**Product**
A battery multirotor drone that spreads dry powder over forest stands. State forestry services buy it by public tender to lime soil and treat pests where tractors can't go. Tenders are scored on price, safety and proof of each figure below.

**Volume and price**
- 120 aircraft a year
- 14,000 euros ex works without battery packs
- At most 20,000 euros of one-off tooling for the whole aircraft

**Payload and flight**
- 8 kg of powder at 0.8 kg/l
- 10 minutes of hover from full load
- 3.5 kW drawn in loaded hover, on which the field charging plan rests
- Dose adjustable in flight up to 0.8 kg/min, and shut off between rows
- Powder leaves on both sides, in two streams at least 1.3 m apart

**Size and handling**
- Works from forest roads: everything, turning rotors included, inside a 2.3 m circle
- Two people lift it: at most 25 kg with packs, without powder
- Stands on a 15 degree slope without tipping

**Must fit**
- The services' hard-case packs, used as a pair in series for 44.4 V: 22.2 V, 22 Ah, 2.5 kg, 91 x 64 x 200 mm, with a front handle and a keyed socket in the rear face
- Packs are changed without tools

**Safety**
- Losing any one rotor drive must still allow a controlled descent
- A stop on the aircraft and a remote stop, each cutting every drive without help from the flight controller

**Environment**
- Fine dust in the air, wet ground, no flying in rain

**Maker**
A small tube and sheet-metal shop. Its tumbler takes parts up to 300 mm, and its mill holds 20 tools.

## Design

**What the brief asks of lift and energy**

I budget 18.5 kg for the aircraft with packs, so 26.5 kg at take-off. That is 260 N, or 65 N at each of four corners. The packs hold 44.4 V x 22 Ah = 977 Wh, of which I use 80%. At 3.5 kW that lasts 13 minutes.

**Four corners, eight rotors**

Four single rotors are the lightest layout, but one dead motor then means a crash. Eight rotors side by side in the 2.3 m circle, with 84 mm between tips, could be only 576 mm across. Their discs total 2.1 m2, no real gain over four 800 mm discs at 2.0 m2, and they need eight arms. I choose four coaxial pairs.

With the motors 625 mm from the centre, neighbouring axes are 884 mm apart and the tips clear each other by 84 mm. The span is 2 x (625 + 400) = 2,050 mm. Propellers of 900 mm would fill the circle to within 10 mm. They would also lengthen the arms by 71 mm, which costs a fifth of the arms' bending frequency.

A pair lifting 65 N through 0.5 m2 needs about 470 W ideally and 730 W at 65% rotor efficiency. Four pairs take 2.9 kW at the shafts and about 3.5 kW from the packs. Each motor gives 1.4 N m at 2,500 rpm, against 1.8 N m rated and 3 N m peak. At the 30.2 kg checked below it is 1.6 N m. They drive directly, so there is no gearing to keep clean.

**Arms: stiffness before strength**

Each arm is 30 mm square 6061-T6 tube with a 1.5 mm wall. At peak torque a pair lifts 2 x 32.5 x 3/1.4 = 139 N. The worst section is the tie-rod hole, 444 mm inboard of the motors. The moment there is 62 N m, and the net section modulus of 1,140 mm3 gives 54 MPa. The arm isn't welded there, and three times that at the hole's edge, 162 MPa, is still under the 240 MPa yield strength. Fatigue has yet to be worked out from measured vibration.

Stiffness is tighter. With about 1.25 kg at the tip, the arm bends at about 33 Hz, or 2,000 rpm, which the rotors pass on the way to hover. A 40 mm tube would reach about 52 Hz for 0.4 kg more on four arms. Hover power is already my tightest target, so I keep 30 mm. The propellers are bought balanced and the flight controller sits on silicone dampers.

Two round 10 mm braces per arm lie level and hold it in the horizontal plane. The cheeks of each motor's clamp pinch the tube and then land on crush sleeves, so their bolts can be tightened fully without caving in the thin walls.

**Hopper below, packs above**

Powder has to fall into the feeders, so the hopper sits on the floor plate and the packs lie in a bay between it and the hub. Both stay near the middle as the load runs out. The hopper holds 11.5 litres, or 9.2 kg at 0.8 kg/l.

It has two funnels, one for each side. Their flattest walls lie at 50 degrees and the valleys between walls at about 42, where fine powder can hang. A wire agitator therefore rocks in each outlet, driven from the feed motor by an eccentric and a link. It sweeps only the lowest 38 mm of 130, so if powder hangs higher in trials the wire must be taller.

The hopper is rotationally moulded in HDPE and the canopy vacuum-formed in ASA. Injection moulds of that size would break the tooling limit.

**Metering and blowing the powder**

A spinning disc under the hopper would be cheaper, but it can't give two streams 1.3 m apart. A sliding gate would dose by how well the powder happens to flow. I use a six-cell wheel in each feeder: it doses by volume, and it shuts the outlet when it stops. It passes 9.9 cm3 a turn, so two wheels at 60 rpm give 0.95 kg/min with full cells.

The gear motor is rated at 1 N m, and its current limit holds it to 1.7 N m. At that torque the 2 mm cross pin carries 1.7 N m / 6 mm = 283 N at each side of the shaft. The torque the powder really needs has to be measured.

A 46 mm fan blows each duct. Its motor gives 0.02 N m at 33,000 rpm, or 69 W. I count on 900 Pa; spent over about two velocity heads, that gives some 27 m/s in the 33 mm bore, still to be tested. A 26 mm throat ends just before the powder falls in, so the air is fastest there.

The rotor axes lie 442 mm to each side of the ducts. Seen from above, each pipe runs between two discs with 24 mm to spare, and the mouths at 773 mm are outside them all. Two stays tie each pipe to the posts.

**A frame this shop can build**

Posts, hoops and skids are 6061 tube; floor, deck and bay panels are 5052 sheet. Steel tube with a 1 mm wall would weigh 0.91 kg/m for a 30 mm arm, against 0.46 kg/m. That adds 1.1 kg on the four arms alone, which the hover power can't spare. At 120 a year, sawn tube and laser-cut sheet need jigs but no dies.

Landing gear, cage and bay become one weldment, aged after welding because skids and hoops are bent soft. Most of the smaller plates are tumbled to break their edges. The floor is 380 mm long, too long for the tumbler, so its edges are chamfered on the mill. The feeder box is milled with all its wheel and agitator bores in one set-up, so that they line up. A tool list must show that this fits the mill's 20 places.

The skids stand 510 mm apart. Even with the centre of gravity as high as the arms, at 612 mm, the aircraft tips only at atan(255/612) = 23 degrees.

**Packs, wiring and the two stops**

The front door opens to level and becomes a table. Each pack slides over it onto two runners, meets a keyed plug and drops behind a lip, and a strap with a cam buckle holds it. No tool is needed.

Loaded hover draws 79 A at 3.5 kW. The main switch conducts only while a loop through the stop button and the remote receiver is closed, so either one cuts every drive.

Phase leads run inside the arms. The payload harness passes through slots in the hub plates, then down beside the hopper to a sealed connector. Motors, propellers, speed controllers, impellers, bearings and electronic modules are bought; the distribution and payload boards are made for this aircraft.

**Assembly and service**

The welded cage is painted first. The hopper slides in sideways between the posts and is screwed down from below. The feeders follow, also from below, and the ducts slide in under them from outboard; both come off the same way. The arms and braces are welded into a star and drilled in one jig, then bolted between the hub plates. Four tie rods and four bolts draw the hub onto the bay. Propellers go on last. The canopy lifts off with masts and antennas after two screws.

**Check against the brief**

My part-by-part estimate comes to 21.2 kg without cables, well over the budget. With about 1 kg of cables I check at 22.2 kg empty and 30.2 kg loaded.

- Payload of 8 kg: met, with room for 9.2 kg.
- Hover power of 3.5 kW: missed. It scales to 3.5 x (30.2/26.5)^1.5 = 4.3 kW, so the charging plan needs more power or the frame must lose mass. To meet the target the aircraft must lose 30.2 - 26.5 = 3.7 kg, and a weight list has to show whether plates, tubes and machined parts can give it without softer arms.
- 10 minutes: 11 calculated in hover, about half a minute less with both fans running. That margin is thin, so it is to be tested.
- Dose of 0.8 kg/min: 0.95 calculated, adjustable in flight by the wheels' speed; cell filling is to be tested. Shut-off: the stopped wheel closes the outlet, but how much fine dust seeps past its clearance, 0.2 mm round the rim and 0.4 mm at each end, is to be tested.
- Streams 1.3 m apart: met, 1.55 m.
- 2.3 m circle: met, 2.05 m.
- 25 kg lift: met by estimate, 22.2 kg.
- 15 degree slope: met, 23 degrees.
- The services' packs, changed without tools: met except for the socket, with 92 mm between guides for their 91 mm. Their socket's layout is assumed, so I need its drawing from you.
- Loss of one drive: to be tested. The partner gives about 70 N, but a corner needs 74 N at 30.2 kg, so a full aircraft may sink. The flight controller must therefore hold that corner and the opposite one at 60 N and the other two at 88 N, 296 N in all, with 148 N from each direction of turning, or the aircraft would spin. The partner then gives 3 x 60/70 = 2.6 N m and the three rotors turning against it 3 x (148/3)/70 = 2.1 N m on average, both above the 1.8 N m rating, so the test must show that the motors last to the ground, or they must be larger.
- Stop on the aircraft and remote stop, both without the flight controller: met only while the one main switch can open. If it fails closed neither cuts, so it needs a second switch in series, not yet in the model. The remote one also needs its radio link, whose range must be proven.
- Dust and wet ground: to be tested. Feeder bearings are sealed, but the bay is open through its louvres.
- Price and tooling: not costed. A priced parts list and tool quotes are needed before the tender. Formed and rotationally moulded shells and jig-built tube serve them.

Three weak spots remain. The arms' resonance lies just below hover speed and closest when the hopper is empty, so vibration must be measured on the first aircraft. If it is too strong, the arms need the 40 mm tube. Full thrust draws about 260 A through a 200 A fuse, so it is allowed for seconds only. The flight controller must therefore cut the current back to the battery plugs' continuous 150 A before the fuse melts, or the aircraft would fall. Hover at 4.3 kW takes 97 A, so it stays within that limit. The stop receiver stays live while packs are docked, so they come out for storage.

The model that follows has neither the lower weight nor the second main switch, which release needs. Both flight controller settings, for a lost drive and for the current, have still to be made, and must be proven with a full hopper before any aircraft is released. The weight holds up release too, unless your charging plan can take 4.3 kW: can it?

design.py (build123d, millimetres) builds the pieces and their assembly, and ends with product, the parts list, where each made piece names the folder of its shop programs. Its other words: bodies: what moves as one, the first standing still; joins: how the copies of a body hold; joints: a tree, each at 0 in the pose drawn; stops: copies that meet at the end of a range; loops: pins that close a linkage; cables: drawn only; order: each copy with the way it comes from, and how far; show: about six seconds of the product at work; carries: the load of its use; yearly: how many are made in a year; spec: the ratings, loads, sizes and flows of such a product; drives: what moves each axis; tools: tool points with their payload; balances: it walks, flies, swims or balances. Part 1 of 4:

FILE: design.py
"""GF-Z3 forestry dusting drone: eight coaxial rotors over a twin-funnel powder hopper with two blown ducts."""
import functools
import math

from build123d import *


UP = (Align.CENTER, Align.CENTER, Align.MIN)
DOWN = (Align.CENTER, Align.CENTER, Align.MAX)
SIGNS = (-1, 1)
CLEAR = {2: 2.4, 2.5: 2.9, 3: 3.4, 4: 4.5, 5: 5.5, 6: 6.6}  # clearance holes by thread
PITCH = {2: 0.4, 2.5: 0.45, 3: 0.5, 4: 0.7, 5: 0.8, 6: 1, 8: 1.25, 16: 1}  # M16 is the fine thread of the stop button
TUBE_WALL = 1.5
LEAD_IN = 0.5
WELD_PLAY = 0.3  # all round, where two weldments meet
WELD_VENT_D = 3  # for each tube that is welded shut at both ends
SUNK_HEAD = 2.24  # ISO 10642 head, in thread diameters

# Landing gear
SKID_D, SKID_Y, SKID_FLAT, SKID_BEND_R, SKID_TOE, SKID_TOE_ANGLE = 20, 255, 390, 40, 30, 60
SLEEVE_D, SLEEVE_L, SLEEVE_X = 25, 94, 304
SKID_Z = SLEEVE_D / 2
CAP_D, CAP_L, CAP_MOUTH_D, CAP_WAIST = 30, 38, 24, 22
CAP_GRIP, SKID_WALL, HOOP_WALL = 1, 2, 2.5
HOOP_D, HOOP_Y, HOOP_Z, HOOP_TOP_X, HOOP_FOOT_X, HOOP_BEND_R, HOOP_SHORT = 18, 132, 207, 151, 232, 36, 4
HOOP_RISE = math.hypot(HOOP_Z - SKID_Z, SKID_Y - HOOP_Y)
BAR_D, BAR_Z, BAR_SHORT = 14, 94, 5
BAR_SHARE = (BAR_Z - SKID_Z) / (HOOP_Z - SKID_Z)
BAR_X = HOOP_FOOT_X + (HOOP_TOP_X - HOOP_FOOT_X) * BAR_SHARE
BAR_Y = SKID_Y + (HOOP_Y - SKID_Y) * BAR_SHARE

# Cage
POST_D, POST_XY = 18, 128
COLLAR_D, COLLAR_H, COLLAR_EDGE = 20, 10, 1
PLUG_L, PILOT_D, PILOT_H, TIE_M, TIE_L, TIE_PROUD = 12, 10, 1.5, 6, 190, 9
FLOOR_T, FLOOR_Z = 4, HOOP_Z + HOOP_D / 2
FLOOR_TOP = FLOOR_Z + FLOOR_T
FLOOR_WAIST, FLOOR_WAIST_R, FLOOR_TAB, FLOOR_TAB_X = [(131, 56), (112, 23)], 14, (6, 3), 110
FLOOR_WINDOWS = [[(7, 32), (76, 118), (7, 118)], [(22, 26), (74, 26), (96, 64), (72, 88)]]
FLOOR_SLOT_X, FLOOR_SLOT, WINDOW_R = 62, (44, 28), 5
DECK_T, DECK_Z, DECK_HALF = 3, 468, 132
DECK_TOP = DECK_Z + DECK_T
DECK_WINDOW_X, DECK_WINDOW_W, DECK_WINDOWS = 47, 58, [(-8, 190), (111, 22)]  # centre and length
POST_L = DECK_Z - FLOOR_TOP - 2 * COLLAR_H
GUSSET_T, GUSSET_L, GUSSET_TIP, GUSSET_R, GUSSET_NOTCH = 2, 60, 2, 110, (1.5, 10.5)
GUSSET_HOLES = [(13, 13, 8.5), (10, 27, 5.5), (27, 10, 5.5)]
FOOT, FOOT_Y, FOOT_BOLT_X = (15, 14, 8), 76, 118  # ties each top gusset to the hub
LUG_T, LUG_W, LUG_EYE, LUG_POST_Z, LUG_DUCT_X = 4, 13, 9, 348, 425

# Arms and hub
ARM_W, ARM_Z, ARM_TIP, MOTOR_R = 30, 612, 668, 625
ARM_ANGLES = (225, 315, 45, 135)
ARM_ROOT, ARM_BOLTS, ARM_BOLT_M, ARM_WIRE_R, ARM_WIRE_D = 66, (80, 120), 5, 150, 18
SPACER_D, SLEEVE_PLAY = 10, 0.1  # crush sleeves
TIE_R = POST_XY * math.sqrt(2)
BRACE_D, BRACE_WALL, BRACE_ARM_R, BRACE_BLOCK_X, BRACE_TIP = 10, 1, 450, 11, 0.5
BLOCK_W, BLOCK_FACE = 56, 127
BLOCK_T, BLOCK_BOLT_X = 12, 20
HUB_T = 3
HUB_LOW, HUB_HIGH = ARM_Z - ARM_W / 2 - HUB_T, ARM_Z + ARM_W / 2
HUB_TOP = HUB_HIGH + HUB_T
HUB_INSETS, HUB_NOSE_R = (4, 6), 14  # lower and upper plate inside the canopy's rim
RISER_R, RISER_D = 54, 14  # cable holes through both plates
HUB_WINDOW = [(80, 14), (109, 41)]  # half of a lightening window in the lower plate
BAY_POST_L = HUB_LOW - DECK_TOP

# Battery bay
DOOR_W, DOOR_H, DOOR_T, DOOR_Y, DOOR_Z, DOOR_SWING = 232, 104, 2, 135, 472, 90
RECESS_W, RECESS_H, RECESS_X, RECESS_DEPTH, RECESS_R = 88, 64, 55, 0.8, 3.5
LOUVRE_W, LOUVRE_L, LOUVRE_TILT, LOUVRE_X, LOUVRE_PITCH, LOUVRE_COUNT = 11, 53, 12, 26, 18.5, 4
KNUCKLE_D, KNUCKLE_FROM, KNUCKLE_TO, HINGE_Z = 10, 98, 121, 481
HINGE_Y = DOOR_Y + KNUCKLE_D / 2
HINGE_PIN_D, HINGE_PIN_L, HINGE_M, HINGE_PLAY, WAVE_T, WAVE_GAP = 4, 12, 3, 0.3, 0.5, 0.7
SIDE_T, SIDE_X = 2, 114
SIDE_TAB_W, SIDE_TAB_Y, SIDE_RELIEF = 20, (-90, 0, 90), 6
CATCH, CATCH_BLOCK, CATCH_EAR, CATCH_SLOT, CATCH_SLOT_X, CATCH_PROUD, CATCH_POLES, CATCH_POLE_T = (32, 13, 13), 15, 3, (6, 3.5), 12, 0.8, (11, 9), 1.5  # magnetic catch
STRIKE, STRIKE_HOLE_X, CATCH_Z, CLINCH_HOLE_D = (30, 1.2, 12), 10.5, 556, 4.2
CATCH_Y, CATCH_MIDDLE = DOOR_Y - DOOR_T - STRIKE[1], (CATCH[1] + CATCH_PROUD) / 2
PACK_L, PACK_W, PACK_H, PACK_PLAY, PACK_FRONT, PACK_HANDLE, PACK_GRIP_T = 200, 91, 64, 0.5, -110, (12, 20, 56), 5
PACK_SOCKET, PACK_SOCKET_Z, PLUG_KEY, PLUG_PLAY = (24, 16, 12), 15, 4, 0.3  # keyed blind-mate socket in the pack's rear face
PACK_BLADE, PACK_BLADE_L, PACK_BLADE_X = (2, 8), 8, 5  # the two poles stand upright in the socket
RAIL_T, RAIL_TAB_W, RAIL_TAB_Y, RAIL_RIM, RAIL_SLOT_L, RAIL_PITCH = 2, 12, (-80, -10, 60), 3.5, 42, 48  # runners and guides
RUNNER_H, RUNNER_S, RUNNER_NOSE, LIP_H, LIP_RAMP, GUIDE_H, GUIDE_RELIEF = 15, 34, 16, 2, 3.5, 24, 3  # the lip is level with the open door
DOCK_T, DOCK_HALF, DOCK_TOP, DOCK_NOTCH, DOCK_PLUG, DOCK_WINDOW = 3, 84, 558, (28, 5), (30, 26, 15), (58, 10)
MAT_T, MAT, MAT_Z = 2, (60, 22), 531  # pads on the dock plate
STRAP_T, STRAP_W, STRAP_X, STRAP_BAR, STRAP_LAP, BUCKLE = 1.5, 20, 65, 4.5, 12, (23, 8, 30)
PACK_X, PACK_Z, PACK_REAR = (PACK_W + RAIL_T) / 2 + PACK_PLAY, DECK_TOP + RUNNER_H, PACK_FRONT + PACK_L
DOCK_Y, PLUG_Z = PACK_REAR + MAT_T, PACK_Z + PACK_SOCKET_Z

# Rotor drives
CLAMP_D, CLAMP_H, CLAMP_FLANGE_D, CLAMP_FLANGE_T, CLAMP_GAP = 52, 19, 65, 3, 0.6
CLAMP_BOLT_X, CLAMP_BOLT_Z, CLAMP_BOLT_M, CLAMP_SEAT, CLAMP_BORE_D, CLAMP_PLAY = 9, 8.5, 4, 19, 8, 0.2
CLAMP_SPACER_D, CLAMP_SPACER_BORE, CLAMP_SPACER_CHAMFER = 7, 4.3, 0.3  # crush sleeves on the cross bolts
MOTOR_D, MOTOR_H, MOTOR_SEAT, MOTOR_SEAM = 85, 35, 37, 4.5
MOTOR_PCD, MOTOR_M, MOTOR_TAP, MOTOR_HUB_D, MOTOR_TUBE_D, MOTOR_TUBE_H = 30, 4, 7, 48, 25, 28
MOTOR_BEARING, MOTOR_BEARING_Z, STATOR_D, STATOR_Z, STATOR_H = (12, 21, 5), (2, 23), 74, 11, 14  # 6801
LEAD_X, LEAD_SLOT, LEAD_PITCH = -19.5, (14, 6), 3.6
LEAD_HOLE_R = MOTOR_R + LEAD_X - 1
PROP_HUB_D, PROP_HUB_H, PROP_PCD, PROP_M, PROP_PILOT_D, PROP_DISC_T = 34, 8, 23, 3, 10, 2
PROP_ANGLES = ((17, 2), (107, 92), (17, 2), (107, 92))  # upper and lower, arm by arm
# Blade stations: radius, chord, blade angle, thickness, rise
BLADE = [(15.5, 20, 0, 7, 0), (30, 28, 4, 7, 0), (46, 42, 8, 6, 1), (64, 55, 11, 5.5, 4.5), (86, 66, 11.5, 5, 6.5), (115, 66, 10.5, 4.7, 7),
         (155, 64, 9, 4.4, 7.5), (200, 60, 7, 4, 8), (250, 54, 5, 3.5, 8), (300, 48, 4, 3, 7.5), (345, 41, 3.5, 2.4, 7), (375, 35, 3, 1.9, 6),
         (392, 27, 3, 1.4, 5.5), (400, 16, 3, 1, 5.5)]
BLADE_CAMBER = 0.055  # of the chord
LENS_L, LENS_TIP = 20, 6
LENS_PLUG_L, LENS_WALL, LENS_PLAY, LENS_DRAFT, LAMP_W, LAMP_T, LAMP_Z = 12, 2, 0.1, 0.75, 22, 4, 2
LENS_PLUG_W = ARM_W - 2 * TUBE_WALL - LENS_PLAY

# Canopy
CANOPY_FOOT, CANOPY_TOP, CROWN_R, CANOPY_SIDE, CANOPY_TIP, CANOPY_NOSE_R, CANOPY_EDGE_R, CANOPY_DRAFT = 596, 722, 300, 133, 152, 20, 12, 3
CANOPY_WALL = 1.9  # least wall, drawn from 3 mm sheet
CANOPY_PLAY, NOTCH_D = 0.5, 50  # the notches' flanks follow the disc cutter
NOTCHES = [(45, 205, 3, ARM_Z + ARM_W / 2 + CANOPY_PLAY), (0, 141, 18, 619)]  # for arms and braces: angle, the cutter's distance and sweep, top
BEAD_HALF, BEAD_CORNER_R, BEAD_R, BEAD_SINK = 112, 24, 5.5, 4
CREST_W, CREST_L, CREST_R, CREST_RISE, CREST_EDGE_R, CREST_DRAFT = 110, 194, 30, 7, 4, 5
CREST_WALL, CREST_LAP, CREST_BOND = 1.9, 6, 0.4
MAST_X, MAST_FOOT_D, MAST_TOP_D, MAST_COLLAR_D, MAST_COLLAR_H, MAST_TAPER_L, MAST_TOP_Z = 71, 10.5, 8, 12, 2, 90, 837.5
MAST_BORE, MAST_SHANK_D, MAST_SHANK_L, MAST_FOOT_M, MAST_FOOT_L, MAST_TOP_M, MAST_TOP_L = 4, 9.5, 8, 8, 20, 8, 8
SEAT_H = 3.4  # free; the mast's shank stops on the pillar with both seats squeezed to 3
PILLAR_D, PILLAR_L, PILLAR_BORE, PILLAR_TAP, PILLAR_DRILL, PILLAR_PORT_D, PILLAR_PORT_Z = 12, 78.5, 6.8, 16, 30, 6, 54
PILLAR_M, PILLAR_FOOT_TAP, PILLAR_FOOT_DRILL, PILLAR_PILOT, PILLAR_RELIEF, PILLAR_PLAY = ARM_BOLT_M, 15, 18, (8, 2.5), (8.4, 3.5), 0.4
MAST_SLOPE = math.degrees(math.asin(MAST_X / CROWN_R))
ANTENNA_D, ANTENNA_H = 56, 13

# Hopper
HOPPER_L, HOPPER_W, HOPPER_TOP, HOPPER_CREASE, HOPPER_SHOULDER_R, HOPPER_END_R, FUNNEL_R = 356, 232, 454, 355, 68, 12, 6
HOPPER_WALL = 2.5
GROOVE_W, GROOVE_DEPTH = 16, 7
FEED_X, BOX_L, BOX_W = 140, 60, 40
FLANGE_T, FLANGE_MARGIN, FLANGE_EAR_X, FLANGE_EAR_R, HOPPER_M, HOPPER_NUT_D, HOPPER_NUT_HEAD = 5, 3, 42, 8, 4, 6, (10, 1)
FLANGE_MOUTH, MOUTH_R, MOUTH_ANGLE, FLOOR_MOUTH, CHUTE_R = (55, 35), 5, 30, (50, 30), 2.5  # each mouth is wider than the one above it ends
GASKET_W, GASKET_R, GASKET_T, GASKET_FREE, GASKET_GRIP = 3.5, 4, 2, 3, 0.1  # in a groove under the flange
FUNNEL_Z = FLOOR_TOP + FLANGE_T
NECK_L, NECK_W, NECK_R, NECK_X, NECK_TOP, NECK_FOOT, NECK_LEAN, NECK_BLEND_R = 61, 112, 22, 181, 459, 360, 21, 10
LID_T, LID_H, LID_LIP, LID_TAB, LID_TAB_Y = 3, 7, 4, (3, 10, 2), 28
NECK_EDGE_R, FILLER_INSET, LID_PLUG_H, LID_GRIP, LID_BEAD, LID_BEAD_H, LID_VENT_D = 4, 10, 8, 0.5, 1.2, 4.5, 2
PORT_X, PORT_NECK_D, PORT_D, PORT_PLUG_D = -176, 66, 50, 60  # filler of the left funnel, behind the hopper's shoulder
PAD_H, PAD_Z, PAD_SQUEEZE, PAD_WRAP = 20, 360, 0.8, 4  # between each post and its groove

# Feeders and ducts; sizes along X count from the aircraft's centre
DUCT_Z, FEED_Z, SADDLE_Z, BOSS_D, BOSS_L, BOSS_BORE = 124, 177, 132, 12, 5, 7
BOX_IN, BOX_OUT = FEED_X - BOX_L / 2, FEED_X + BOX_L / 2
BOX_EAR_T, BOX_EAR_IN, BOX_EAR_OUT, BOX_EAR_TIP, SKIRT_OUT, SKIRT_R = 3, 93, 188, 14, 3, 10
WHEEL_D, WHEEL_L, WHEEL_BORE, WHEEL_X, WHEEL_PLAY, CELL_D, CELL_R, CELL_COUNT = 32, 29, 6.03, 143, 0.2, 10, 14, 6
WHEEL_END_PLAY = 0.4
OUTLET_W, OUTLET_R, INLET_END_W, INLET_APEX_W = 18, 4.5, 14, 27  # the inlet's V edges shear past the cells' straight ones
CHUTE_PLAY, CHUTE_DEPTH, CHUTE_BEYOND = 0.6, 23, 7
BOX_SCREW_AT, PLATE_SCREW_S, BOX_TAP, BOX_DRILL = [(97, 15.5), (177, 10)], 15.5, 9.5, 12.5
DUCT_M, DUCT_SCREW_X, DUCT_TAP, DUCT_DRILL, ACCESS_D = 4, (117, 164), 10, 12.5, 8  # the duct is screwed on from inside
FEED_BEARING, SEAL, CARTRIDGE_D = (6, 13, 5), (6, 16, 5), 34  # bearing 686
CAVITY_IN, CAVITY_OUT = WHEEL_X - WHEEL_L / 2 - WHEEL_END_PLAY, WHEEL_X + WHEEL_L / 2 + WHEEL_END_PLAY
SEAL_GAP, BEARING_SHOULDER_D, BEARING_RELIEF = 0.3, 11.5, 0.6
BEARING_IN, BEARING_OUT = CAVITY_IN - SEAL[2] - SEAL_GAP - FEED_BEARING[2], CAVITY_OUT + SEAL[2] + SEAL_GAP
SHAFT_D, SHAFT_HEAD_D, SHAFT_END, CROSS_PIN = FEED_BEARING[0], 10, 173, (2, 16)
DRIVE_DEPTH, DRIVE_PLAY, DRIVE_CORNER_R = 5.5, 0.1, 0.8  # socket with two flats in the shaft's head
PLATE_T, PLATE_FLOOR, PLATE_TOP, PLATE_POCKET_D, PLATE_SLOT_W, PLATE_SLOT_R, PLATE_RIM = 8, 2.5, 35.5, 27, 22.4, 8, 1.5  # gear motor plate, which houses the link
THROW, ECCENTRIC_D, ECCENTRIC_RIM_D, CHEEK_T, LINK_T, LINK_EYES, LINK_W, LINK_PLAY = 3, 15, 18, 2, 3, (20, 8), 6, 0.1
ROCKER_H, ROCKER_ARM, ROCKER_POSE, ROCKER_PIN_D, ROCKER_HEAD_D, ROCKER_D, ROCKER_END = 24, 6.5, 4, 4, 19, 7.95, 138.5  # swings 28 degrees each way
ROCKER_BUSH, ROCKER_BORE, O_RING, O_RING_X, O_RING_GROOVE = (8, 10, 8), 8.1, (6, 1.2), 120, (6.1, 1.6)
RING_LEAD_L, RING_LEAD_ANGLE, RING_LEAD_R = 1, 20, 1  # the O-ring's lead-in behind the bush, rounded into the bore (ISO 3601-2)
WIRE_D, WIRE_BEND_R, WIRE_PLAY = 3, 5, 0.05
WIRE = [(129, -3), (129, 10), (119, 60), (161, 60), (159, 16), (135, 11), (135, -3)]  # the agitator's corners, above its axis
GEAR_D = 22
GEAR_L, GEAR_BOX_L, GEAR_PILOT, GEAR_PCD, GEAR_M, GEAR_TAP, GEAR_SHAFT, GEAR_FLATS = 59, 31, (12, 2), 17, 2.5, 4, (6, 13.5), 4
MIXER_D, MIXER_FROM, MIXER_TO, REDUCER_TO, PIPE_D, PIPE_TO, FLARE_D, FLARE_TO = 40, 92, 300, 328, 35, 760, 44, 773
PIPE_WALL, SPIGOT_L, SPIGOT_WALL, SPIGOT_PLAY = 1, 6, 1, 0.1
FAN_D, FAN_FROM, FAN_TAPER, FAN_TO, FAN_NOSE_D = 50, 28, 88, 106, 43
FAN_BORE, FAN_CONE, FAN_EXIT_D, FAN_LOCK_X, LOCK_HOLE_D = 47, 72, 34, 96, 3.1
FAN_LUG_R, FAN_LUG_W, FAN_LUG_T, FAN_LUG_M, GUARD_T, GUARD_HUB_D, GUARD_SPOKE, GUARD_SPOKES = 31.5, 8, 4, 2.5, 1.5, 17, 4, 6
GUARD_BORE, GUARD_HOLE_D = 43, 2.7  # the openings stop a 12 mm finger; the close holes centre the impeller
THROAT_D, THROAT_FLANGE, THROAT_TO, THROAT_LAND, THROAT_GROOVE_W, THROAT_GROOVE_R = 26, 2, 126, 4, 9, 16
FAN_MOTOR_D, FAN_MOTOR_H, FAN_MOTOR_PCD, FAN_MOTOR_M, FAN_MOTOR_TAP, FAN_HUB_PCD, FAN_STUD = 18, 11.5, 9, 2, 2.5, 5, (1.5, 5)  # size 1404
IMPELLER_D, IMPELLER_HUB_D, IMPELLER_L, IMPELLER_WEB, IMPELLER_BLADES = 46, 21, 13, 6, 6  # the motor's stud ends inside the web
STAY_D, STAY_M, STAY_FLAT, STAY_NECK, STAY_BEND_R, STAY_EYE_D = 5, 4, 14, 10, 15, 4.2
STAY_T, STAY_W = 0.4 * STAY_D, 1.96 * STAY_D
STAY_HIGH = Vector(POST_XY + POST_D / 2 + LUG_EYE, POST_XY - (LUG_T + STAY_T) / 2, LUG_POST_Z)
STAY_LOW = Vector(LUG_DUCT_X, (LUG_T + STAY_T) / 2, DUCT_Z + PIPE_D / 2 + LUG_EYE)
STAY_RUN, STAY_JOG = math.hypot(STAY_LOW.X - STAY_HIGH.X, STAY_LOW.Z - STAY_HIGH.Z), STAY_HIGH.Y - STAY_LOW.Y

# Electrics
ESC_L, ESC_W, ESC_H, ESC_R, ESC_S, ESC_SCREW_X, ESC_SINK, ESC_LEAD_Z = 60, 32, 16, 94, 24, 22, 3, 12.5
ESC_OUTLET, ESC_OUTLET_X = (10, 14, 9), 9  # its supply leads leave this block
BOARD_T, STANDOFF_H, BOARD_HOLE_D, BOARD_R = 1.6, 8, 3.2, 3
POWER_W, POWER_T, POWER_HOLE, POWER_POLE_X, POWER_POLE_D, POWER_SOCKET_S = 86, 2, 38, 9, 6, 10  # distribution board
POWER_TAILS = [(-13, 9), (-9, 13), (8, -14), (14, -8)]  # solder pads of the converter's two leads and of each supply's lead
FRAME_H, COVER_H, CASE_WALL, CASE_BOSS_D, CASE_PLAY = 16, 10.5, 1.6, 7.5, 0.2  # its case
XT60_W, XT60_H, XT60_BODY, XT60_NOSE, XT60_PLUG_L, XT60_PITCH = 15.5, 8.2, 9.5, (13.8, 6.6, 7.7), 20, 7.2  # Amass XT60PW socket and XT60 plug
XT60_PIN_D, XT60_PIN_R, TAIL_HOLE_D = 2.7, POWER_W / 2 - 8, 1.75  # holes for the sockets' pins and the converter's leads
INLET, INLET_PLUG_H = (34, 14, 10), 11  # keyed main inlet
PAYLOAD_L, PAYLOAD_W, PAYLOAD_HOLES, PAYLOAD_Y = 76, 56, (68, 48), 81  # payload board
PAYLOAD_INLET, PAYLOAD_LINK, PAYLOAD_OUTLET, PAYLOAD_FANS = (-27, -4), (0, -17), (-11, 13.5), [(-23, 24), (7, 24)]  # its sockets
PILOT_W, PILOT_CASE_W, PILOT_CASE_H, PILOT_HOLE, DAMPER_D, DAMPER_H = 62, 44, 18, 26, 8, 8  # flight controller
EAR_T, EAR_L, SOCKET, SOCKET_INSET = 2, 5, (8, 10, 4), 8  # on the potted modules
CONVERTER, CONVERTER_AT = (70, 34, 26), (-97, 0, 90)  # size, then x, y and turn
RADIO, RADIO_AT, WHIP_D, WHIP_L = (48, 30, 14), (96, 0, 90), 5, 40
SUPPLY, SUPPLY_AT = (36, 18, 9), [(0, -72, 0), (0, -96, 0)]
FAN_ESC, FAN_ESC_AT = (36, 18, 7), [(0, -11, 0), (0, 11, 180)]
FUSE, FUSE_AT, SWITCH, SWITCH_AT = (26, 40, 22), (0, 495, 90), (86, 36, 15), (0, 549, 0)  # on the dock plate, behind the rear door: x, z and turn
RECEIVER, RECEIVER_AT = (30, 18, 9), (0, 66, 90)  # of the remote stop, under the floor
STOP_X, STOP_Y, STOP_Z, STOP_PLATE, STOP_PLATE_T = 20, 130, 243, (36, 41), 2  # at the floor's rear edge
STOP_D, STOP_COLLAR, STOP_HEAD, STOP_RISE, STOP_TRAVEL, STOP_NUT, STOP_BUSH_L, STOP_DEEP, STOP_TAB_L, STOP_STEM_D = 16, (20, 5), (30, 14), 27, 4, (20, 4), 9.5, 28, 6, 13.1  # 16 mm stop button
GROMMET_LIP, HARNESS_D, BUNDLE_D = 2, 7, 14  # flange and wall of the grommets; 14-core harness, alone and with the blower and stop leads
LEAD_LINER_L, PORT_LINER_L, LINER_WALL, LINER_PLAY = 7, 3, 0.5, 0.3  # silicone liners where a cable hole has no room for a grommet
HARNESS_HUB, HARNESS_HUB_D, HARNESS_SLOT_W = (43, 117), 18, 16.5  # slotted to the plates' edge
HARNESS_DECK, HARNESS_DECK_D, HARNESS_FLOOR = (97, 112), 24, (103, 101)  # the deck's hole passes the plugs
COUPLER_D, COUPLER_EAR, COUPLER_H, COUPLER_TAIL, COUPLER_PLUG_H, COUPLER_TURN = 16, 13, 10, 24, 24, -45


def ring(count, radius, start=0):
    """Points on a bolt circle."""
    turns = [math.radians(start + k * 360 / count) for k in range(count)]
    return [(radius * math.cos(t), radius * math.sin(t)) for t in turns]


def square(x, y):
    return [(a * x, b * y) for a in SIGNS for b in SIGNS]


def turned(point, angle):
    v = Vector(*point).rotate(Axis.Z, angle)
    return (v.X, v.Y)


def lathe(profile):
    """A solid of revolution about Z from (radius, z) corners."""
    with BuildPart() as part:
        with BuildSketch(Plane.XZ):
            with BuildLine():
                Polyline(profile, close=True)
            make_face()
        revolve(axis=Axis.Z)
    return part.part


def tube(d, wall, length):
    with BuildPart() as part:
        with BuildSketch():
            Circle(d / 2)
            Circle(d / 2 - wall, mode=Mode.SUBTRACT)
        extrude(amount=length)
    return part.part


def bent_tube(corners, radius, d, wall):
    with BuildPart() as part:
        with BuildLine() as path:
            FilletPolyline(corners, radius=radius)
        with BuildSketch(Plane(corners[0], z_dir=Vector(corners[1]) - Vector(corners[0]))):
            Circle(d / 2)
            Circle(d / 2 - wall, mode=Mode.SUBTRACT)
        sweep(path=path.wire())
    return part.part


# ---------------------------------------------------------------- landing gear

TOE_TANGENT = SKID_BEND_R * math.tan(math.radians(SKID_TOE_ANGLE / 2))
TOE_WAY = Vector(1, 0, 0).rotate(Axis.Y, -SKID_TOE_ANGLE)
TOE_CORNER = Vector(SKID_FLAT + TOE_TANGENT, 0, 0)
TOE_START = TOE_CORNER + TOE_WAY * TOE_TANGENT
TOE_END = TOE_START + TOE_WAY * SKID_TOE
HOOP_LEG = Vector(HOOP_TOP_X - HOOP_FOOT_X, HOOP_RISE, 0).normalized()
HOOP_END = Vector(HOOP_FOOT_X, 0, 0) + HOOP_LEG * HOOP_SHORT
BAR_COPES = [(Vector(0, 0, s * BAR_Y), Vector(HOOP_TOP_X - HOOP_FOOT_X, SKID_Z - HOOP_Z, s * (HOOP_Y - SKID_Y)).normalized()) for s in SIGNS]
SKID_VENT_X, SKID_VENT_WAY = HOOP_FOOT_X + SKID_D / 2 * HOOP_LEG.X / HOOP_LEG.Y, Vector(0, SKID_Y - HOOP_Y, HOOP_Z - SKID_Z).normalized()


def make_skid():
    with BuildPart() as skid:
        add(bent_tube([(-TOE_END.X, 0, TOE_END.Z), (-TOE_CORNER.X, 0, 0), (TOE_CORNER.X, 0, 0), (TOE_END.X, 0, TOE_END.Z)], SKID_BEND_R, SKID_D, SKID_WALL))
        with Locations([Plane((s * SKID_VENT_X, 0, 0), z_dir=SKID_VENT_WAY) for s in SIGNS]):
            Cylinder(WELD_VENT_D / 2, SKID_D, align=UP, mode=Mode.SUBTRACT)  # vents under the hoop's feet
    return skid.part


def make_hoop():
    corners = [(-HOOP_END.X, HOOP_END.Y, 0), (-HOOP_TOP_X, HOOP_RISE, 0), (HOOP_TOP_X, HOOP_RISE, 0), (HOOP_END.X, HOOP_END.Y, 0)]
    with BuildPart() as hoop:
        add(bent_tube(corners, HOOP_BEND_R, HOOP_D, HOOP_WALL))
        Cylinder(SKID_D / 2, 3 * HOOP_FOOT_X, rotation=(0, 90, 0), mode=Mode.SUBTRACT)  # both feet are coped to the skid
    return hoop.part


def make_cross_bar():
    with BuildPart() as bar:
        with BuildSketch():
            Circle(BAR_D / 2)
            Circle(BAR_D / 2 - TUBE_WALL, mode=Mode.SUBTRACT)
        extrude(amount=BAR_Y - BAR_SHORT, both=True)
        for at, way in BAR_COPES:
            with Locations(Plane(at, z_dir=way)):
                Cylinder(HOOP_D / 2, 3 * HOOP_D, mode=Mode.SUBTRACT)
        with Locations(Plane.ZX):
            Cylinder(WELD_VENT_D / 2, BAR_D, align=UP, mode=Mode.SUBTRACT)  # vent and drain in the underside
    return bar.part


def make_skid_sleeve():
    return tube(SLEEVE_D, (SLEEVE_D - SKID_D) / 2, SLEEVE_L)


def make_skid_cap():
    bore = (SKID_D - CAP_GRIP) / 2
    with BuildPart() as cap:
        with BuildSketch(Plane.XZ):
            with BuildLine():
                Polyline((0, CAP_L), (0, SKID_TOE), (bore, SKID_TOE), (bore, 1), (bore + 1, 0), (CAP_MOUTH_D / 2, 0))
                TangentArc((CAP_D / 2, CAP_WAIST), (CAP_MOUTH_D / 2, 0), tangent=(0, -1))
                Polyline((CAP_D / 2, CAP_WAIST), (CAP_D / 2, CAP_L - 12))
                RadiusArc((CAP_D / 2, CAP_L - 12), (CAP_D / 2 - 12, CAP_L), -12)
                Line((CAP_D / 2 - 12, CAP_L), (0, CAP_L))
            make_face()
        revolve(axis=Axis.Z)
    return cap.part


# ---------------------------------------------------------------- cage

def ear_points(size, at):
    """The two screws of a potted module."""
    return [tuple(Vector(at[:2]) + Vector(turned((s * (size[0] / 2 + EAR_L), 0), at[2])))[:2] for s in SIGNS]


COUPLER_SCREWS = [(HARNESS_FLOOR[0] + x, HARNESS_FLOOR[1] + y) for x, y in ring(2, COUPLER_EAR, COUPLER_TURN)]
UNDER_FLOOR_SCREWS = [p for at in FAN_ESC_AT for p in ear_points(FAN_ESC, at)] + ear_points(RECEIVER, RECEIVER_AT)
BOX_SCREWS = [(s * x, e * y) for s in (1, -1) for x, y in BOX_SCREW_AT for e in SIGNS]
FLOOR_TAPS = UNDER_FLOOR_SCREWS + COUPLER_SCREWS + BOX_SCREWS
HOPPER_SCREWS = [(s * FEED_X + e * FLANGE_EAR_X, 0) for s in (1, -1) for e in SIGNS]


def flange_outline():
    with BuildSketch() as outline:
        x, y = BOX_L / 2 + FLANGE_MARGIN, BOX_W / 2 + FLANGE_MARGIN
        tip = FLANGE_EAR_X + FLANGE_EAR_R
        Polygon((-x, -y), (x, -y), (tip, -FLANGE_EAR_R), (tip, FLANGE_EAR_R), (x, y), (-x, y), (-tip, FLANGE_EAR_R), (-tip, -FLANGE_EAR_R), align=None)
        fillet(outline.vertices(), FLANGE_EAR_R)
    return outline.sketch


def floor_blank():
    half = POST_XY + COLLAR_D / 2
    side = [(half, half), (half, POST_XY - COLLAR_D), *FLOOR_WAIST]
    side = [(x, -y) for x, y in side] + side[::-1]
    tongue = flange_outline()
    with BuildSketch() as blank:
        Polygon(*side, *[(-x, -y) for x, y in side], align=None)
        fillet([v for v in blank.vertices() if abs(v.Y) > POST_XY], COLLAR_D / 2)
        with Locations((-FEED_X, 0), (FEED_X, 0)):
            add(tongue)
        fillet([v for v in blank.vertices() if math.dist((abs(v.X), abs(v.Y)), FLOOR_WAIST[-1]) < 0.01], FLOOR_WAIST_R)
        with Locations(square(FLOOR_TAB_X, half)):
            Rectangle(FLOOR_TAB[0], 2 * FLOOR_TAB[1])  # welded down to the hoops
        for window in FLOOR_WINDOWS:
            for sx, sy in square(1, 1):
                with BuildSketch(mode=Mode.SUBTRACT) as opening:
                    Polygon(*[(sx * x, sy * y) for x, y in window][::sx * sy], align=None)
                    fillet(opening.vertices(), WINDOW_R)
        with Locations((-FLOOR_SLOT_X, 0), (FLOOR_SLOT_X, 0)):
            RectangleRounded(*FLOOR_SLOT, WINDOW_R, mode=Mode.SUBTRACT)
        with Locations((-FEED_X, 0), (FEED_X, 0)):  # powder passes to the feeders
            RectangleRounded(*FLOOR_MOUTH, CHUTE_R, mode=Mode.SUBTRACT)
        with Locations(square(POST_XY, POST_XY)):
            Circle(PILOT_D / 2 + 0.1, mode=Mode.SUBTRACT)
        with Locations(HARNESS_FLOOR):
            Circle(COUPLER_D / 2 + 0.25, mode=Mode.SUBTRACT)
    return blank.sketch


def make_floor():
    with BuildPart() as floor:
        extrude(floor_blank(), FLOOR_T)
        with Locations([(x, y, FLOOR_T) for x, y in FLOOR_TAPS]):
            Hole(3 / 2)
        with Locations([Location(at, (180, 0, 0)) for at in HOPPER_SCREWS]):
            CounterSinkHole(CLEAR[HOPPER_M] / 2, SUNK_HEAD * HOPPER_M / 2, counter_sink_angle=90)
    return floor.part


def make_stop_plate():
    """z = 0 is the face that the button's collar bears on; the origin is the button's axis."""
    with BuildPart() as plate:
        with BuildSketch() as blank:
            with Locations((0, FLOOR_TOP - STOP_Z)):
                Rectangle(*STOP_PLATE, align=(Align.CENTER, Align.MIN))
            fillet(blank.vertices().group_by(Axis.Y)[-1], 2 * WINDOW_R)
            Circle(STOP_D / 2 + 0.1, mode=Mode.SUBTRACT)
        extrude(amount=-STOP_PLATE_T)
    return plate.part


def make_post():
    return tube(POST_D, TUBE_WALL, POST_L)


def make_bay_post():
    return tube(POST_D, TUBE_WALL, BAY_POST_L)


PLUG_R = POST_D / 2 - TUBE_WALL - SPIGOT_PLAY / 2


def make_post_end():
    """z = 0 bears on the floor or the deck; tapped right through, which also vents the post."""
    top = COLLAR_H + PLUG_L
    return lathe([(TIE_M / 2, -PILOT_H), (PILOT_D / 2 - LEAD_IN, -PILOT_H), (PILOT_D / 2, LEAD_IN - PILOT_H), (PILOT_D / 2, 0), (COLLAR_D / 2 - LEAD_IN, 0),
                  (COLLAR_D / 2, LEAD_IN), (COLLAR_D / 2, COLLAR_H - COLLAR_EDGE), (COLLAR_D / 2 - COLLAR_EDGE, COLLAR_H), (PLUG_R, COLLAR_H), (PLUG_R, top - LEAD_IN),
                  (PLUG_R - LEAD_IN, top), (TIE_M / 2, top)])


def make_gusset():
    """X runs along the plate, Y along the post; the notch clears the collar."""
    with BuildPart() as gusset:
        with BuildSketch():
            with BuildLine():
                Polyline((GUSSET_TIP, GUSSET_L), (0, GUSSET_L), (0, GUSSET_NOTCH[1]), GUSSET_NOTCH, (GUSSET_NOTCH[0], 0), (GUSSET_L, 0), (GUSSET_L, GUSSET_TIP))
                RadiusArc((GUSSET_L, GUSSET_TIP), (GUSSET_TIP, GUSSET_L), GUSSET_R)
            make_face()
            for x, y, d in GUSSET_HOLES:
                with Locations((x, y)):
                    Circle(d / 2, mode=Mode.SUBTRACT)
        extrude(amount=GUSSET_T / 2, both=True)
    return gusset.part


FOOT_X = POST_XY - (GUSSET_T + FOOT[0]) / 2


def make_gusset_foot():
    """z = 0 bears on the lower hub plate, and the +X end is welded to the gusset."""
    with BuildPart() as foot:
        Box(*FOOT, align=DOWN)
        with Locations((FOOT_BOLT_X - FOOT_X, 0)):
            Hole(ARM_BOLT_M / 2)
    return foot.part


def make_stay_lug():
    with BuildPart() as lug:
        with BuildSketch():
            Rectangle(LUG_EYE, LUG_W, align=(Align.MIN, Align.CENTER))
            with Locations((LUG_EYE, 0)):
                Circle(LUG_W / 2)
                Circle(CLEAR[STAY_M] / 2, mode=Mode.SUBTRACT)
        extrude(amount=LUG_T / 2, both=True)
    return lug.part


# ---------------------------------------------------------------- battery bay

RUNNER_X = [s * PACK_X + e * RUNNER_S for s in SIGNS for e in SIGNS]
GUIDE_X = [k * 2 * PACK_X for k in (-1, 0, 1)]
STRAP_SLOT = (STRAP_W + 2, STRAP_T + 1)
STRAP_SLOT_Y = [PACK_FRONT - STRAP_T / 2 - k * (STRAP_BAR + STRAP_SLOT[1]) for k in (0, 1)]
STRAP_Z = PACK_Z + PACK_H + STRAP_T / 2


def make_deck():
    with BuildPart() as deck:
        with BuildSketch():
            Rectangle(2 * DECK_HALF, 2 * DECK_HALF)
            with Locations(square(POST_XY, POST_XY)):
                Circle(COLLAR_D / 2 + 1)
                Circle(PILOT_D / 2 + WELD_PLAY, mode=Mode.SUBTRACT)
            for y, length in DECK_WINDOWS:
                with Locations((-DECK_WINDOW_X, y), (DECK_WINDOW_X, y)):
                    RectangleRounded(DECK_WINDOW_W, length, 2 * WINDOW_R, mode=Mode.SUBTRACT)
            with Locations([(s * STRAP_X, y) for s in SIGNS for y in STRAP_SLOT_Y]):
                RectangleRounded(*STRAP_SLOT, 0.8, mode=Mode.SUBTRACT)
            with Locations([(x, y) for x in RUNNER_X + GUIDE_X for y in RAIL_TAB_Y]):
                Rectangle(RAIL_T + 0.4, RAIL_TAB_W + 0.4, mode=Mode.SUBTRACT)
            with Locations([(s * SIDE_X, y) for s in SIGNS for y in SIDE_TAB_Y]):
                Rectangle(SIDE_T + 0.4, SIDE_TAB_W + 0.4, mode=Mode.SUBTRACT)
            with Locations(HARNESS_DECK):
                Circle(HARNESS_DECK_D / 2, mode=Mode.SUBTRACT)
        extrude(amount=DECK_T)
    return deck.part


def louvres():
    """Two mirrored rows of slanted slots, about the panel's middle."""
    with BuildSketch() as slots:
        for s in SIGNS:
            with Locations([(s * (LOUVRE_X + k * LOUVRE_PITCH), DOOR_H / 2) for k in range(LOUVRE_COUNT)]):
                Rectangle(LOUVRE_W, LOUVRE_L, rotation=s * LOUVRE_TILT)
    return slots.sketch


def make_bay_side():
    """Its front edge stops the shut door, and the top of the relief stops the open one."""
    half, foot = DOOR_Y - DOOR_T, DECK_TOP - DOOR_Z
    stop = HINGE_Z + KNUCKLE_D / 2 + DOOR_T - DOOR_Z
    slots = louvres()
    with BuildPart() as side:
        with BuildSketch():
            edge = [(half - SIDE_RELIEF, foot), (half - SIDE_RELIEF, stop), (half, stop), (half, DOOR_H)]
            Polygon(*edge, *[(-x, y) for x, y in edge[::-1]], align=None)
            with Locations([(y, foot) for y in SIDE_TAB_Y]):
                Rectangle(SIDE_TAB_W, 2 * DECK_T)
            add(slots, mode=Mode.SUBTRACT)
            with Locations([(CATCH_Y - CATCH_MIDDLE, CATCH_Z - DOOR_Z + s * CATCH_SLOT_X) for s in SIGNS]):
                Circle(CLINCH_HOLE_D / 2, mode=Mode.SUBTRACT)
        extrude(amount=SIDE_T / 2, both=True)
    return side.part


def door_blank():
    slots = louvres()
    with BuildSketch() as blank:
        with Locations((0, DOOR_H / 2)):
            RectangleRounded(DOOR_W, DOOR_H, 1)
        add(slots, mode=Mode.SUBTRACT)
    return blank.sketch


def make_door():
    with BuildPart() as door:
        extrude(door_blank(), DOOR_T)
        with BuildSketch(Plane.XY.offset(DOOR_T)):
            with Locations((-RECESS_X, DOOR_H / 2), (RECESS_X, DOOR_H / 2)):
                RectangleRounded(RECESS_W, RECESS_H, RECESS_R)
        extrude(amount=-RECESS_DEPTH, mode=Mode.SUBTRACT)
    return door.part


DOOR_KNUCKLE_L, POST_KNUCKLE_L, KNUCKLE_TAP, KNUCKLE_DRILL = KNUCKLE_TO - KNUCKLE_FROM, HINGE_PIN_L - WAVE_GAP - HINGE_PLAY, 8, 11
KNUCKLE_COPE = (HINGE_Y - POST_XY, POST_XY - KNUCKLE_TO - WAVE_GAP)  # the post's axis, across and along the knuckle


def make_door_knuckle():
    with BuildPart() as knuckle:
        Cylinder(KNUCKLE_D / 2, DOOR_KNUCKLE_L, align=DOWN)
        chamfer(knuckle.edges().filter_by(GeomType.CIRCLE), LEAD_IN)
        Hole(HINGE_M / 2, KNUCKLE_TAP)
        Hole((HINGE_M - PITCH[HINGE_M]) / 2, KNUCKLE_DRILL)
    return knuckle.part


def make_post_knuckle():
    with BuildPart() as knuckle:
        Cylinder(KNUCKLE_D / 2, POST_KNUCKLE_L, align=UP)
        chamfer(knuckle.edges().filter_by(GeomType.CIRCLE), LEAD_IN)
        Hole((HINGE_PIN_D + HINGE_PLAY) / 2)
        with Locations((KNUCKLE_COPE[0], 0, KNUCKLE_COPE[1])):
            Cylinder(POST_D / 2, 2 * KNUCKLE_D, rotation=(90, 0, 0), mode=Mode.SUBTRACT)
    return knuckle.part


def make_door_catch():
    """z = 0 seats on the bay side, the poles meet the strike at y = 0, and the slots set it to the shut door."""
    length, depth, height = CATCH
    with BuildPart() as housing:
        with Locations((0, CATCH_MIDDLE)):
            Box(length, depth - CATCH_PROUD, CATCH_EAR, align=UP)
            fillet(housing.edges().filter_by(Axis.Z), 3)
            Box(CATCH_BLOCK, depth - CATCH_PROUD, height, align=UP)
        with BuildSketch():
            with Locations([(s * CATCH_SLOT_X, CATCH_MIDDLE) for s in SIGNS]):
                SlotOverall(*CATCH_SLOT, rotation=90)
        extrude(amount=CATCH_EAR, mode=Mode.SUBTRACT)
        with Locations([(0, 0, (height + s * (CATCH_POLES[1] - CATCH_POLE_T)) / 2) for s in SIGNS]):
            Box(CATCH_POLES[0], CATCH_PROUD, CATCH_POLE_T, align=(Align.CENTER, Align.MIN, Align.CENTER))
    return housing.part


def make_catch_strike():
    with BuildPart() as strike:
        with BuildSketch(Plane.XZ):
            with Locations((0, CATCH[2] / 2)):
                RectangleRounded(STRIKE[0], STRIKE[2], 2)
                with Locations((-STRIKE_HOLE_X, 0), (STRIKE_HOLE_X, 0)):
                    Circle(CLEAR[3] / 2, mode=Mode.SUBTRACT)
        extrude(amount=STRIKE[1])
    return strike.part


def rail(nose, height):
    """X runs aft and Y up from the deck. The tabs sit in the deck, and the rear end backs the dock plate."""
    with BuildPart() as part:
        with BuildSketch():
            Polygon((DOCK_Y, 0), (DOCK_Y, height), *nose, align=None)
            with Locations([(y, 0) for y in RAIL_TAB_Y]):
                Rectangle(RAIL_TAB_W, 2 * DECK_T)
            with Locations((PACK_FRONT + PACK_L / 2, height / 2)):
                with GridLocations(RAIL_PITCH, 0, 4, 1):
                    SlotOverall(RAIL_SLOT_L, height - 2 * RAIL_RIM, mode=Mode.SUBTRACT)
        extrude(amount=RAIL_T / 2, both=True)
    return part.part


def make_pack_runner():
    """The pack slides off the open door, over the lip, and drops behind it as its socket goes home."""
    foot, tip, lip = PACK_FRONT - PACK_PLAY, PACK_FRONT - RUNNER_NOSE, RUNNER_H + LIP_H
    return rail([(foot, RUNNER_H), (foot - LIP_RAMP, lip), (tip + LIP_H, lip), (tip, RUNNER_H), (tip, 0)], RUNNER_H)


def make_pack_guide():
    """The notch in its rear end clears the tip of the fuse holder's lower screw."""
    blank = rail([(PACK_FRONT + GUIDE_H - RUNNER_H, GUIDE_H), (PACK_FRONT, RUNNER_H), (PACK_FRONT, 0)], GUIDE_H)
    with BuildPart() as guide:
        add(blank)
        with Locations((DOCK_Y, ear_points(FUSE, FUSE_AT)[0][1] - DECK_TOP)):
            Hole(GUIDE_RELIEF)
    return guide.part


def plug_section(play):
    """The packs' socket, keyed by two cut corners."""
    with BuildSketch() as section:
        Rectangle(PACK_SOCKET[0] + 2 * play, PACK_SOCKET[1] + 2 * play)
        chamfer(section.vertices().group_by(Axis.Y)[-1], PLUG_KEY)
    return section.sketch


DOCK_PLUG_AT = [(s * PACK_X, PLUG_Z, 0) for s in SIGNS]
DOCK_TAPS = [p for at in DOCK_PLUG_AT for p in ear_points(DOCK_PLUG, at)] + ear_points(FUSE, FUSE_AT) + ear_points(SWITCH, SWITCH_AT)


def dock_blank():
    opening = plug_section(0)
    with BuildSketch() as blank:
        with Locations((0, DECK_TOP)):
            Rectangle(2 * DOCK_HALF, DOCK_TOP - DECK_TOP, align=(Align.CENTER, Align.MIN))
        fillet(blank.vertices().group_by(Axis.Y)[-1], WINDOW_R)
        with Locations((0, DOCK_TOP)):
            RectangleRounded(DOCK_NOTCH[0], 2 * DOCK_NOTCH[1], 3, mode=Mode.SUBTRACT)  # the main leads pass here
        with Locations([at[:2] for at in DOCK_PLUG_AT]):
            add(opening, mode=Mode.SUBTRACT)
        with Locations([(s * PACK_X, DECK_TOP + RAIL_RIM + DOCK_WINDOW[1] / 2) for s in SIGNS]):
            SlotOverall(*DOCK_WINDOW, mode=Mode.SUBTRACT)
        with Locations([(s * STRAP_X, STRAP_Z) for s in SIGNS]):
            RectangleRounded(*STRAP_SLOT, 0.8, mode=Mode.SUBTRACT)
    return blank.sketch


def make_dock_plate():
    """The packs' rear stop. Y is the height above the ground, and z = 0 the rear face."""
    with BuildPart() as plate:
        extrude(dock_blank(), DOCK_T)
        with Locations(DOCK_TAPS):
            Hole(3 / 2)
    return plate.part


def make_battery_mat():
    with BuildPart() as mat:
        with BuildSketch():
            RectangleRounded(*MAT, 3)
        extrude(amount=MAT_T)
    return mat.part

def make_battery():
    """y = 0 is the front face, which has the handle."""
    socket_outline, (wide, deep, high) = plug_section(0), PACK_HANDLE
    with BuildPart() as pack:
        Box(PACK_W, PACK_L, PACK_H, align=(Align.CENTER, Align.MIN, Align.MIN))
        fillet(pack.edges().filter_by(Axis.Y), 3)
        with BuildSketch(Plane.YZ):
            with Locations((0, PACK_H / 2)):
                RectangleRounded(2 * deep, high, 2 * PACK_GRIP_T)
                RectangleRounded(2 * (deep - PACK_GRIP_T), high - 2 * PACK_GRIP_T, PACK_GRIP_T, mode=Mode.SUBTRACT)
        extrude(amount=wide / 2, both=True)
        with BuildSketch(Plane.XZ.offset(-PACK_L)):
            with Locations((0, PACK_SOCKET_Z)):
                add(socket_outline)
        extrude(amount=PACK_SOCKET[2], mode=Mode.SUBTRACT)
        with BuildSketch(Plane.XZ.offset(PACK_SOCKET[2] - PACK_L)):
            with Locations([(s * PACK_BLADE_X, PACK_SOCKET_Z) for s in SIGNS]):
                Rectangle(*PACK_BLADE)
        extrude(amount=-PACK_BLADE_L)
    return pack.part


def make_strap():
    """Its ends are sewn round the dock plate and a bar of the deck; it draws the pack down and home, and parts at the cam buckle behind the door."""
    t, front = STRAP_T, STRAP_SLOT_Y[0]
    with BuildPart() as strap:
        with BuildSketch(Plane.YZ):
            for y0, z0, y1, z1 in ((DOCK_Y, STRAP_Z + t / 2, DOCK_Y + DOCK_T, DOCK_TOP), (STRAP_SLOT_Y[1] + t / 2, DECK_Z, front - t / 2, DECK_TOP)):
                with Locations(((y0 + y1) / 2, (z0 + z1) / 2)):
                    Rectangle(y1 - y0 + 2 * t, z1 - z0 + 2 * t)
                    Rectangle(y1 - y0, z1 - z0, mode=Mode.SUBTRACT)
            with Locations((front - t / 2, STRAP_Z + t / 2)):
                Rectangle(DOCK_Y - front, t, align=(Align.MIN, Align.MAX))
                Rectangle(t, STRAP_Z - DECK_TOP, align=(Align.MIN, Align.MAX))
            with Locations((front - t / 2, DECK_TOP)):
                Rectangle(t, STRAP_LAP, align=(Align.MAX, Align.MIN))
        extrude(amount=STRAP_W / 2, both=True)
        with Locations((0, PACK_FRONT, PACK_Z + PACK_H / 2)):
            Box(*BUCKLE, align=(Align.CENTER, Align.MAX, Align.CENTER))
    return strap.part


# ---------------------------------------------------------------- arms and hub

BRACE_ROOT = Vector(turned((BLOCK_FACE, -BRACE_BLOCK_X), 45))  # in the arm's frame
BRACE_RUN = Vector(BRACE_ARM_R, ARM_W / 2) - BRACE_ROOT
BRACE_L, BRACE_ANGLE = BRACE_RUN.length, math.degrees(math.atan2(-BRACE_RUN.Y, BRACE_RUN.X))
BRACE_MITRE = 45 + BRACE_ANGLE
BRACE_END = BRACE_L + (BRACE_D / 2 - BRACE_TIP) / math.tan(math.radians(BRACE_ANGLE))


def make_arm():
    """X runs out from the aircraft's centre."""
    with BuildPart() as arm:
        with BuildSketch(Plane.YZ.offset(ARM_ROOT)):
            Rectangle(ARM_W, ARM_W)
            Rectangle(ARM_W - 2 * TUBE_WALL, ARM_W - 2 * TUBE_WALL, mode=Mode.SUBTRACT)
        extrude(amount=ARM_TIP - ARM_ROOT)
        with Locations([(r, 0) for r in (*ARM_BOLTS, TIE_R)]):
            Hole((SPACER_D + SLEEVE_PLAY) / 2)
        with Locations((ARM_WIRE_R, 0)):
            Cylinder(ARM_WIRE_D / 2, ARM_W, align=DOWN, mode=Mode.SUBTRACT)
        with Locations((LEAD_HOLE_R, 0)):
            Hole(LEAD_SLOT[0] / 2)
        with Locations([(MOTOR_R + x, 0, z) for x, z in square(CLAMP_BOLT_X, CLAMP_BOLT_Z)]):
            Cylinder((CLAMP_SPACER_D + SLEEVE_PLAY) / 2, 2 * ARM_W, rotation=(90, 0, 0), mode=Mode.SUBTRACT)
    return arm.part


def make_brace():
    """From the block at x = 0 to the arm's side, which lies toward -Y."""
    with BuildPart() as brace:
        with BuildSketch(Plane.YZ.offset(-BRACE_D)):
            Circle(BRACE_D / 2)
            Circle(BRACE_D / 2 - BRACE_WALL, mode=Mode.SUBTRACT)
        extrude(amount=BRACE_END + BRACE_D)
        split(bisect_by=Plane((0, 0, 0), z_dir=(*turned((1, 0), BRACE_MITRE), 0)))
        split(bisect_by=Plane((BRACE_L, 0, 0), z_dir=(*turned((0, 1), BRACE_ANGLE), 0)))
    return brace.part


def make_brace_block():
    """z = 0 is the outer face, where two braces meet."""
    with BuildPart() as block:
        Box(BLOCK_W, ARM_W, BLOCK_T, align=DOWN)
        with Locations([(s * BLOCK_BOLT_X, 0, -BLOCK_T / 2) for s in SIGNS]):
            Cylinder(CLEAR[ARM_BOLT_M] / 2, 2 * ARM_W, rotation=(90, 0, 0), mode=Mode.SUBTRACT)
        with Locations([(s * BRACE_BLOCK_X, 0) for s in SIGNS]):
            Hole(WELD_VENT_D / 2)  # the braces vent into the hub
    return block.part


def hollow_square(inset, nose_r):
    """The canopy's plan: four hollow sides and round noses over the arms."""
    sag = CANOPY_TIP - CANOPY_SIDE
    hollow_r = (CANOPY_TIP ** 2 + sag ** 2) / (2 * sag)
    with BuildSketch() as plan:
        Rectangle(2 * CANOPY_TIP, 2 * CANOPY_TIP)
        with PolarLocations(CANOPY_SIDE + hollow_r, 4):
            Circle(hollow_r + inset, mode=Mode.SUBTRACT)
        fillet(plan.vertices(), nose_r)
    return plan.sketch


SIDE_ANGLES = (270, 0, 90, 180)
ARM_BOLT_POINTS = [turned((r, 0), a) for a in ARM_ANGLES for r in ARM_BOLTS]
BLOCK_BOLT_POINTS = [turned((BLOCK_FACE - BLOCK_T / 2, s * BLOCK_BOLT_X), a) for a in SIDE_ANGLES for s in SIGNS]
ESC_SCREWS = [turned((ESC_R + e * ESC_SCREW_X, s * ESC_S), a) for a in ARM_ANGLES for s in (1, -1) for e in SIGNS]
POWER_POSTS = [turned(p, 45) for p in square(POWER_HOLE, POWER_HOLE)]
PAYLOAD_POSTS = [(x, PAYLOAD_Y + y) for x, y in square(PAYLOAD_HOLES[0] / 2, PAYLOAD_HOLES[1] / 2)]
DAMPER_POINTS = [turned(p, 45) for p in square(PILOT_HOLE, PILOT_HOLE)]
MODULE_SCREWS = ear_points(CONVERTER, CONVERTER_AT) + ear_points(RADIO, RADIO_AT) + [p for at in SUPPLY_AT for p in ear_points(SUPPLY, at)]
PILLAR_POINTS = [(MAST_X, 0), (-MAST_X, 0)]
FOOT_POINTS = square(FOOT_BOLT_X, FOOT_Y)
LOWER_TAPS = POWER_POSTS + ESC_SCREWS
UPPER_TAPS = PAYLOAD_POSTS + DAMPER_POINTS + MODULE_SCREWS


def hub_blank(inset):
    plan = hollow_square(inset, HUB_NOSE_R)
    with BuildSketch() as blank:
        add(plan)
        with Locations(ARM_BOLT_POINTS + BLOCK_BOLT_POINTS + FOOT_POINTS):
            Circle(CLEAR[ARM_BOLT_M] / 2, mode=Mode.SUBTRACT)
        with Locations(square(POST_XY, POST_XY)):
            Circle(CLEAR[TIE_M] / 2, mode=Mode.SUBTRACT)
        with PolarLocations(RISER_R, 4, 45):
            Circle(RISER_D / 2, mode=Mode.SUBTRACT)
        with Locations(HARNESS_HUB):
            Circle(HARNESS_HUB_D / 2, mode=Mode.SUBTRACT)
            Rectangle(HARNESS_SLOT_W, ARM_W, align=(Align.CENTER, Align.MIN), mode=Mode.SUBTRACT)
    return blank.sketch


def lower_hub_blank():
    common = hub_blank(HUB_INSETS[0])
    with BuildSketch() as blank:
        add(common)
        with PolarLocations(ARM_WIRE_R, 4, 45):
            Circle(ARM_WIRE_D / 2, mode=Mode.SUBTRACT)
        Circle(RISER_D / 2, mode=Mode.SUBTRACT)
        with Locations(PILLAR_POINTS):
            Circle(CLEAR[PILLAR_M] / 2, mode=Mode.SUBTRACT)
        for angle in SIDE_ANGLES:
            if angle != 90:  # the harness passes at the rear
                with BuildSketch(mode=Mode.SUBTRACT) as window:
                    Polygon(*[turned(p, angle) for p in [(x, -y) for x, y in HUB_WINDOW] + HUB_WINDOW[::-1]], align=None)
                    fillet(window.vertices(), WINDOW_R)
    return blank.sketch


def upper_hub_blank():
    common = hub_blank(HUB_INSETS[1])
    with BuildSketch() as blank:
        add(common)
        Circle(RISER_R / 2, mode=Mode.SUBTRACT)
        with Locations(PILLAR_POINTS):
            Circle((PILLAR_PILOT[0] + PILLAR_PLAY) / 2, mode=Mode.SUBTRACT)
    return blank.sketch


def tapped_plate(blank, points):
    with BuildPart() as plate:
        extrude(blank, HUB_T)
        with Locations(points):
            Hole(3 / 2)
    return plate.part


def make_lower_hub_plate():
    return tapped_plate(lower_hub_blank(), LOWER_TAPS)


def make_upper_hub_plate():
    return tapped_plate(upper_hub_blank(), UPPER_TAPS)


# ---------------------------------------------------------------- rotor drives

MOTOR_SCREWS, PROP_SCREWS = ring(4, MOTOR_PCD / 2, 45), ring(4, PROP_PCD / 2, 45)


def make_motor_clamp():
    """z = 0 is the arm's middle. Two cross bolts go in from -Y, through crush sleeves in the arm, into the tapped far cheek."""
    with BuildPart() as clamp:
        with Locations((0, 0, CLAMP_GAP)):
            Cylinder(CLAMP_D / 2, CLAMP_H - CLAMP_GAP, align=UP)
            Cylinder(CLAMP_FLANGE_D / 2, CLAMP_FLANGE_T, align=UP)
        Box(2 * CLAMP_D, ARM_W + CLAMP_PLAY, ARM_W, mode=Mode.SUBTRACT)
        with BuildSketch(Plane.XY.offset(CLAMP_H)):
            with Locations((LEAD_X, 0)):
                SlotOverall(*LEAD_SLOT, rotation=90)
        extrude(amount=-CLAMP_H, mode=Mode.SUBTRACT)
        with Locations(Plane((0, 0, ARM_W / 2), z_dir=(0, 0, -1))):
            with Locations(MOTOR_SCREWS):
                CounterSinkHole(CLEAR[MOTOR_M] / 2, SUNK_HEAD * MOTOR_M / 2, depth=CLAMP_H - ARM_W / 2, counter_sink_angle=90)
        with Locations([Location((s * CLAMP_BOLT_X, 0, CLAMP_BOLT_Z), (90, 0, 0)) for s in SIGNS]):
            Cylinder(CLAMP_BOLT_M / 2, CLAMP_D, align=DOWN, mode=Mode.SUBTRACT)
            Cylinder(CLEAR[CLAMP_BOLT_M] / 2, CLAMP_D, align=UP, mode=Mode.SUBTRACT)
            with Locations((0, 0, CLAMP_SEAT)):
                Cylinder(CLAMP_BORE_D / 2, CLAMP_D, align=UP, mode=Mode.SUBTRACT)
    return clamp.part


def make_clamp_sleeve():
    with BuildPart() as sleeve:
        Cylinder(CLAMP_SPACER_D / 2, ARM_W, align=UP)
        chamfer(sleeve.edges().filter_by(GeomType.CIRCLE), CLAMP_SPACER_CHAMFER)
        Hole(CLAMP_SPACER_BORE / 2)
    return sleeve.part


def make_motor_base():
    with BuildPart() as base:
        with BuildSketch(Plane.XY.offset(0.5)):
            Circle(MOTOR_D / 2)
            Circle(MOTOR_D / 2 - 3, mode=Mode.SUBTRACT)
            with PolarLocations(MOTOR_D / 2 - 11, 6, 30):
                Rectangle(20, 6)
        extrude(amount=3.5)
        Cylinder(MOTOR_HUB_D / 2, MOTOR_TAP, align=UP)
        Cylinder(MOTOR_TUBE_D / 2, MOTOR_TUBE_H, align=UP)
        Hole(MOTOR_BEARING[1] / 2)
        with Locations(MOTOR_SCREWS):
            Hole(MOTOR_M / 2)
        with BuildSketch():
            with Locations((LEAD_X, 0)):
                SlotOverall(*LEAD_SLOT, rotation=90)
        extrude(amount=MOTOR_TAP, mode=Mode.SUBTRACT)
    return base.part
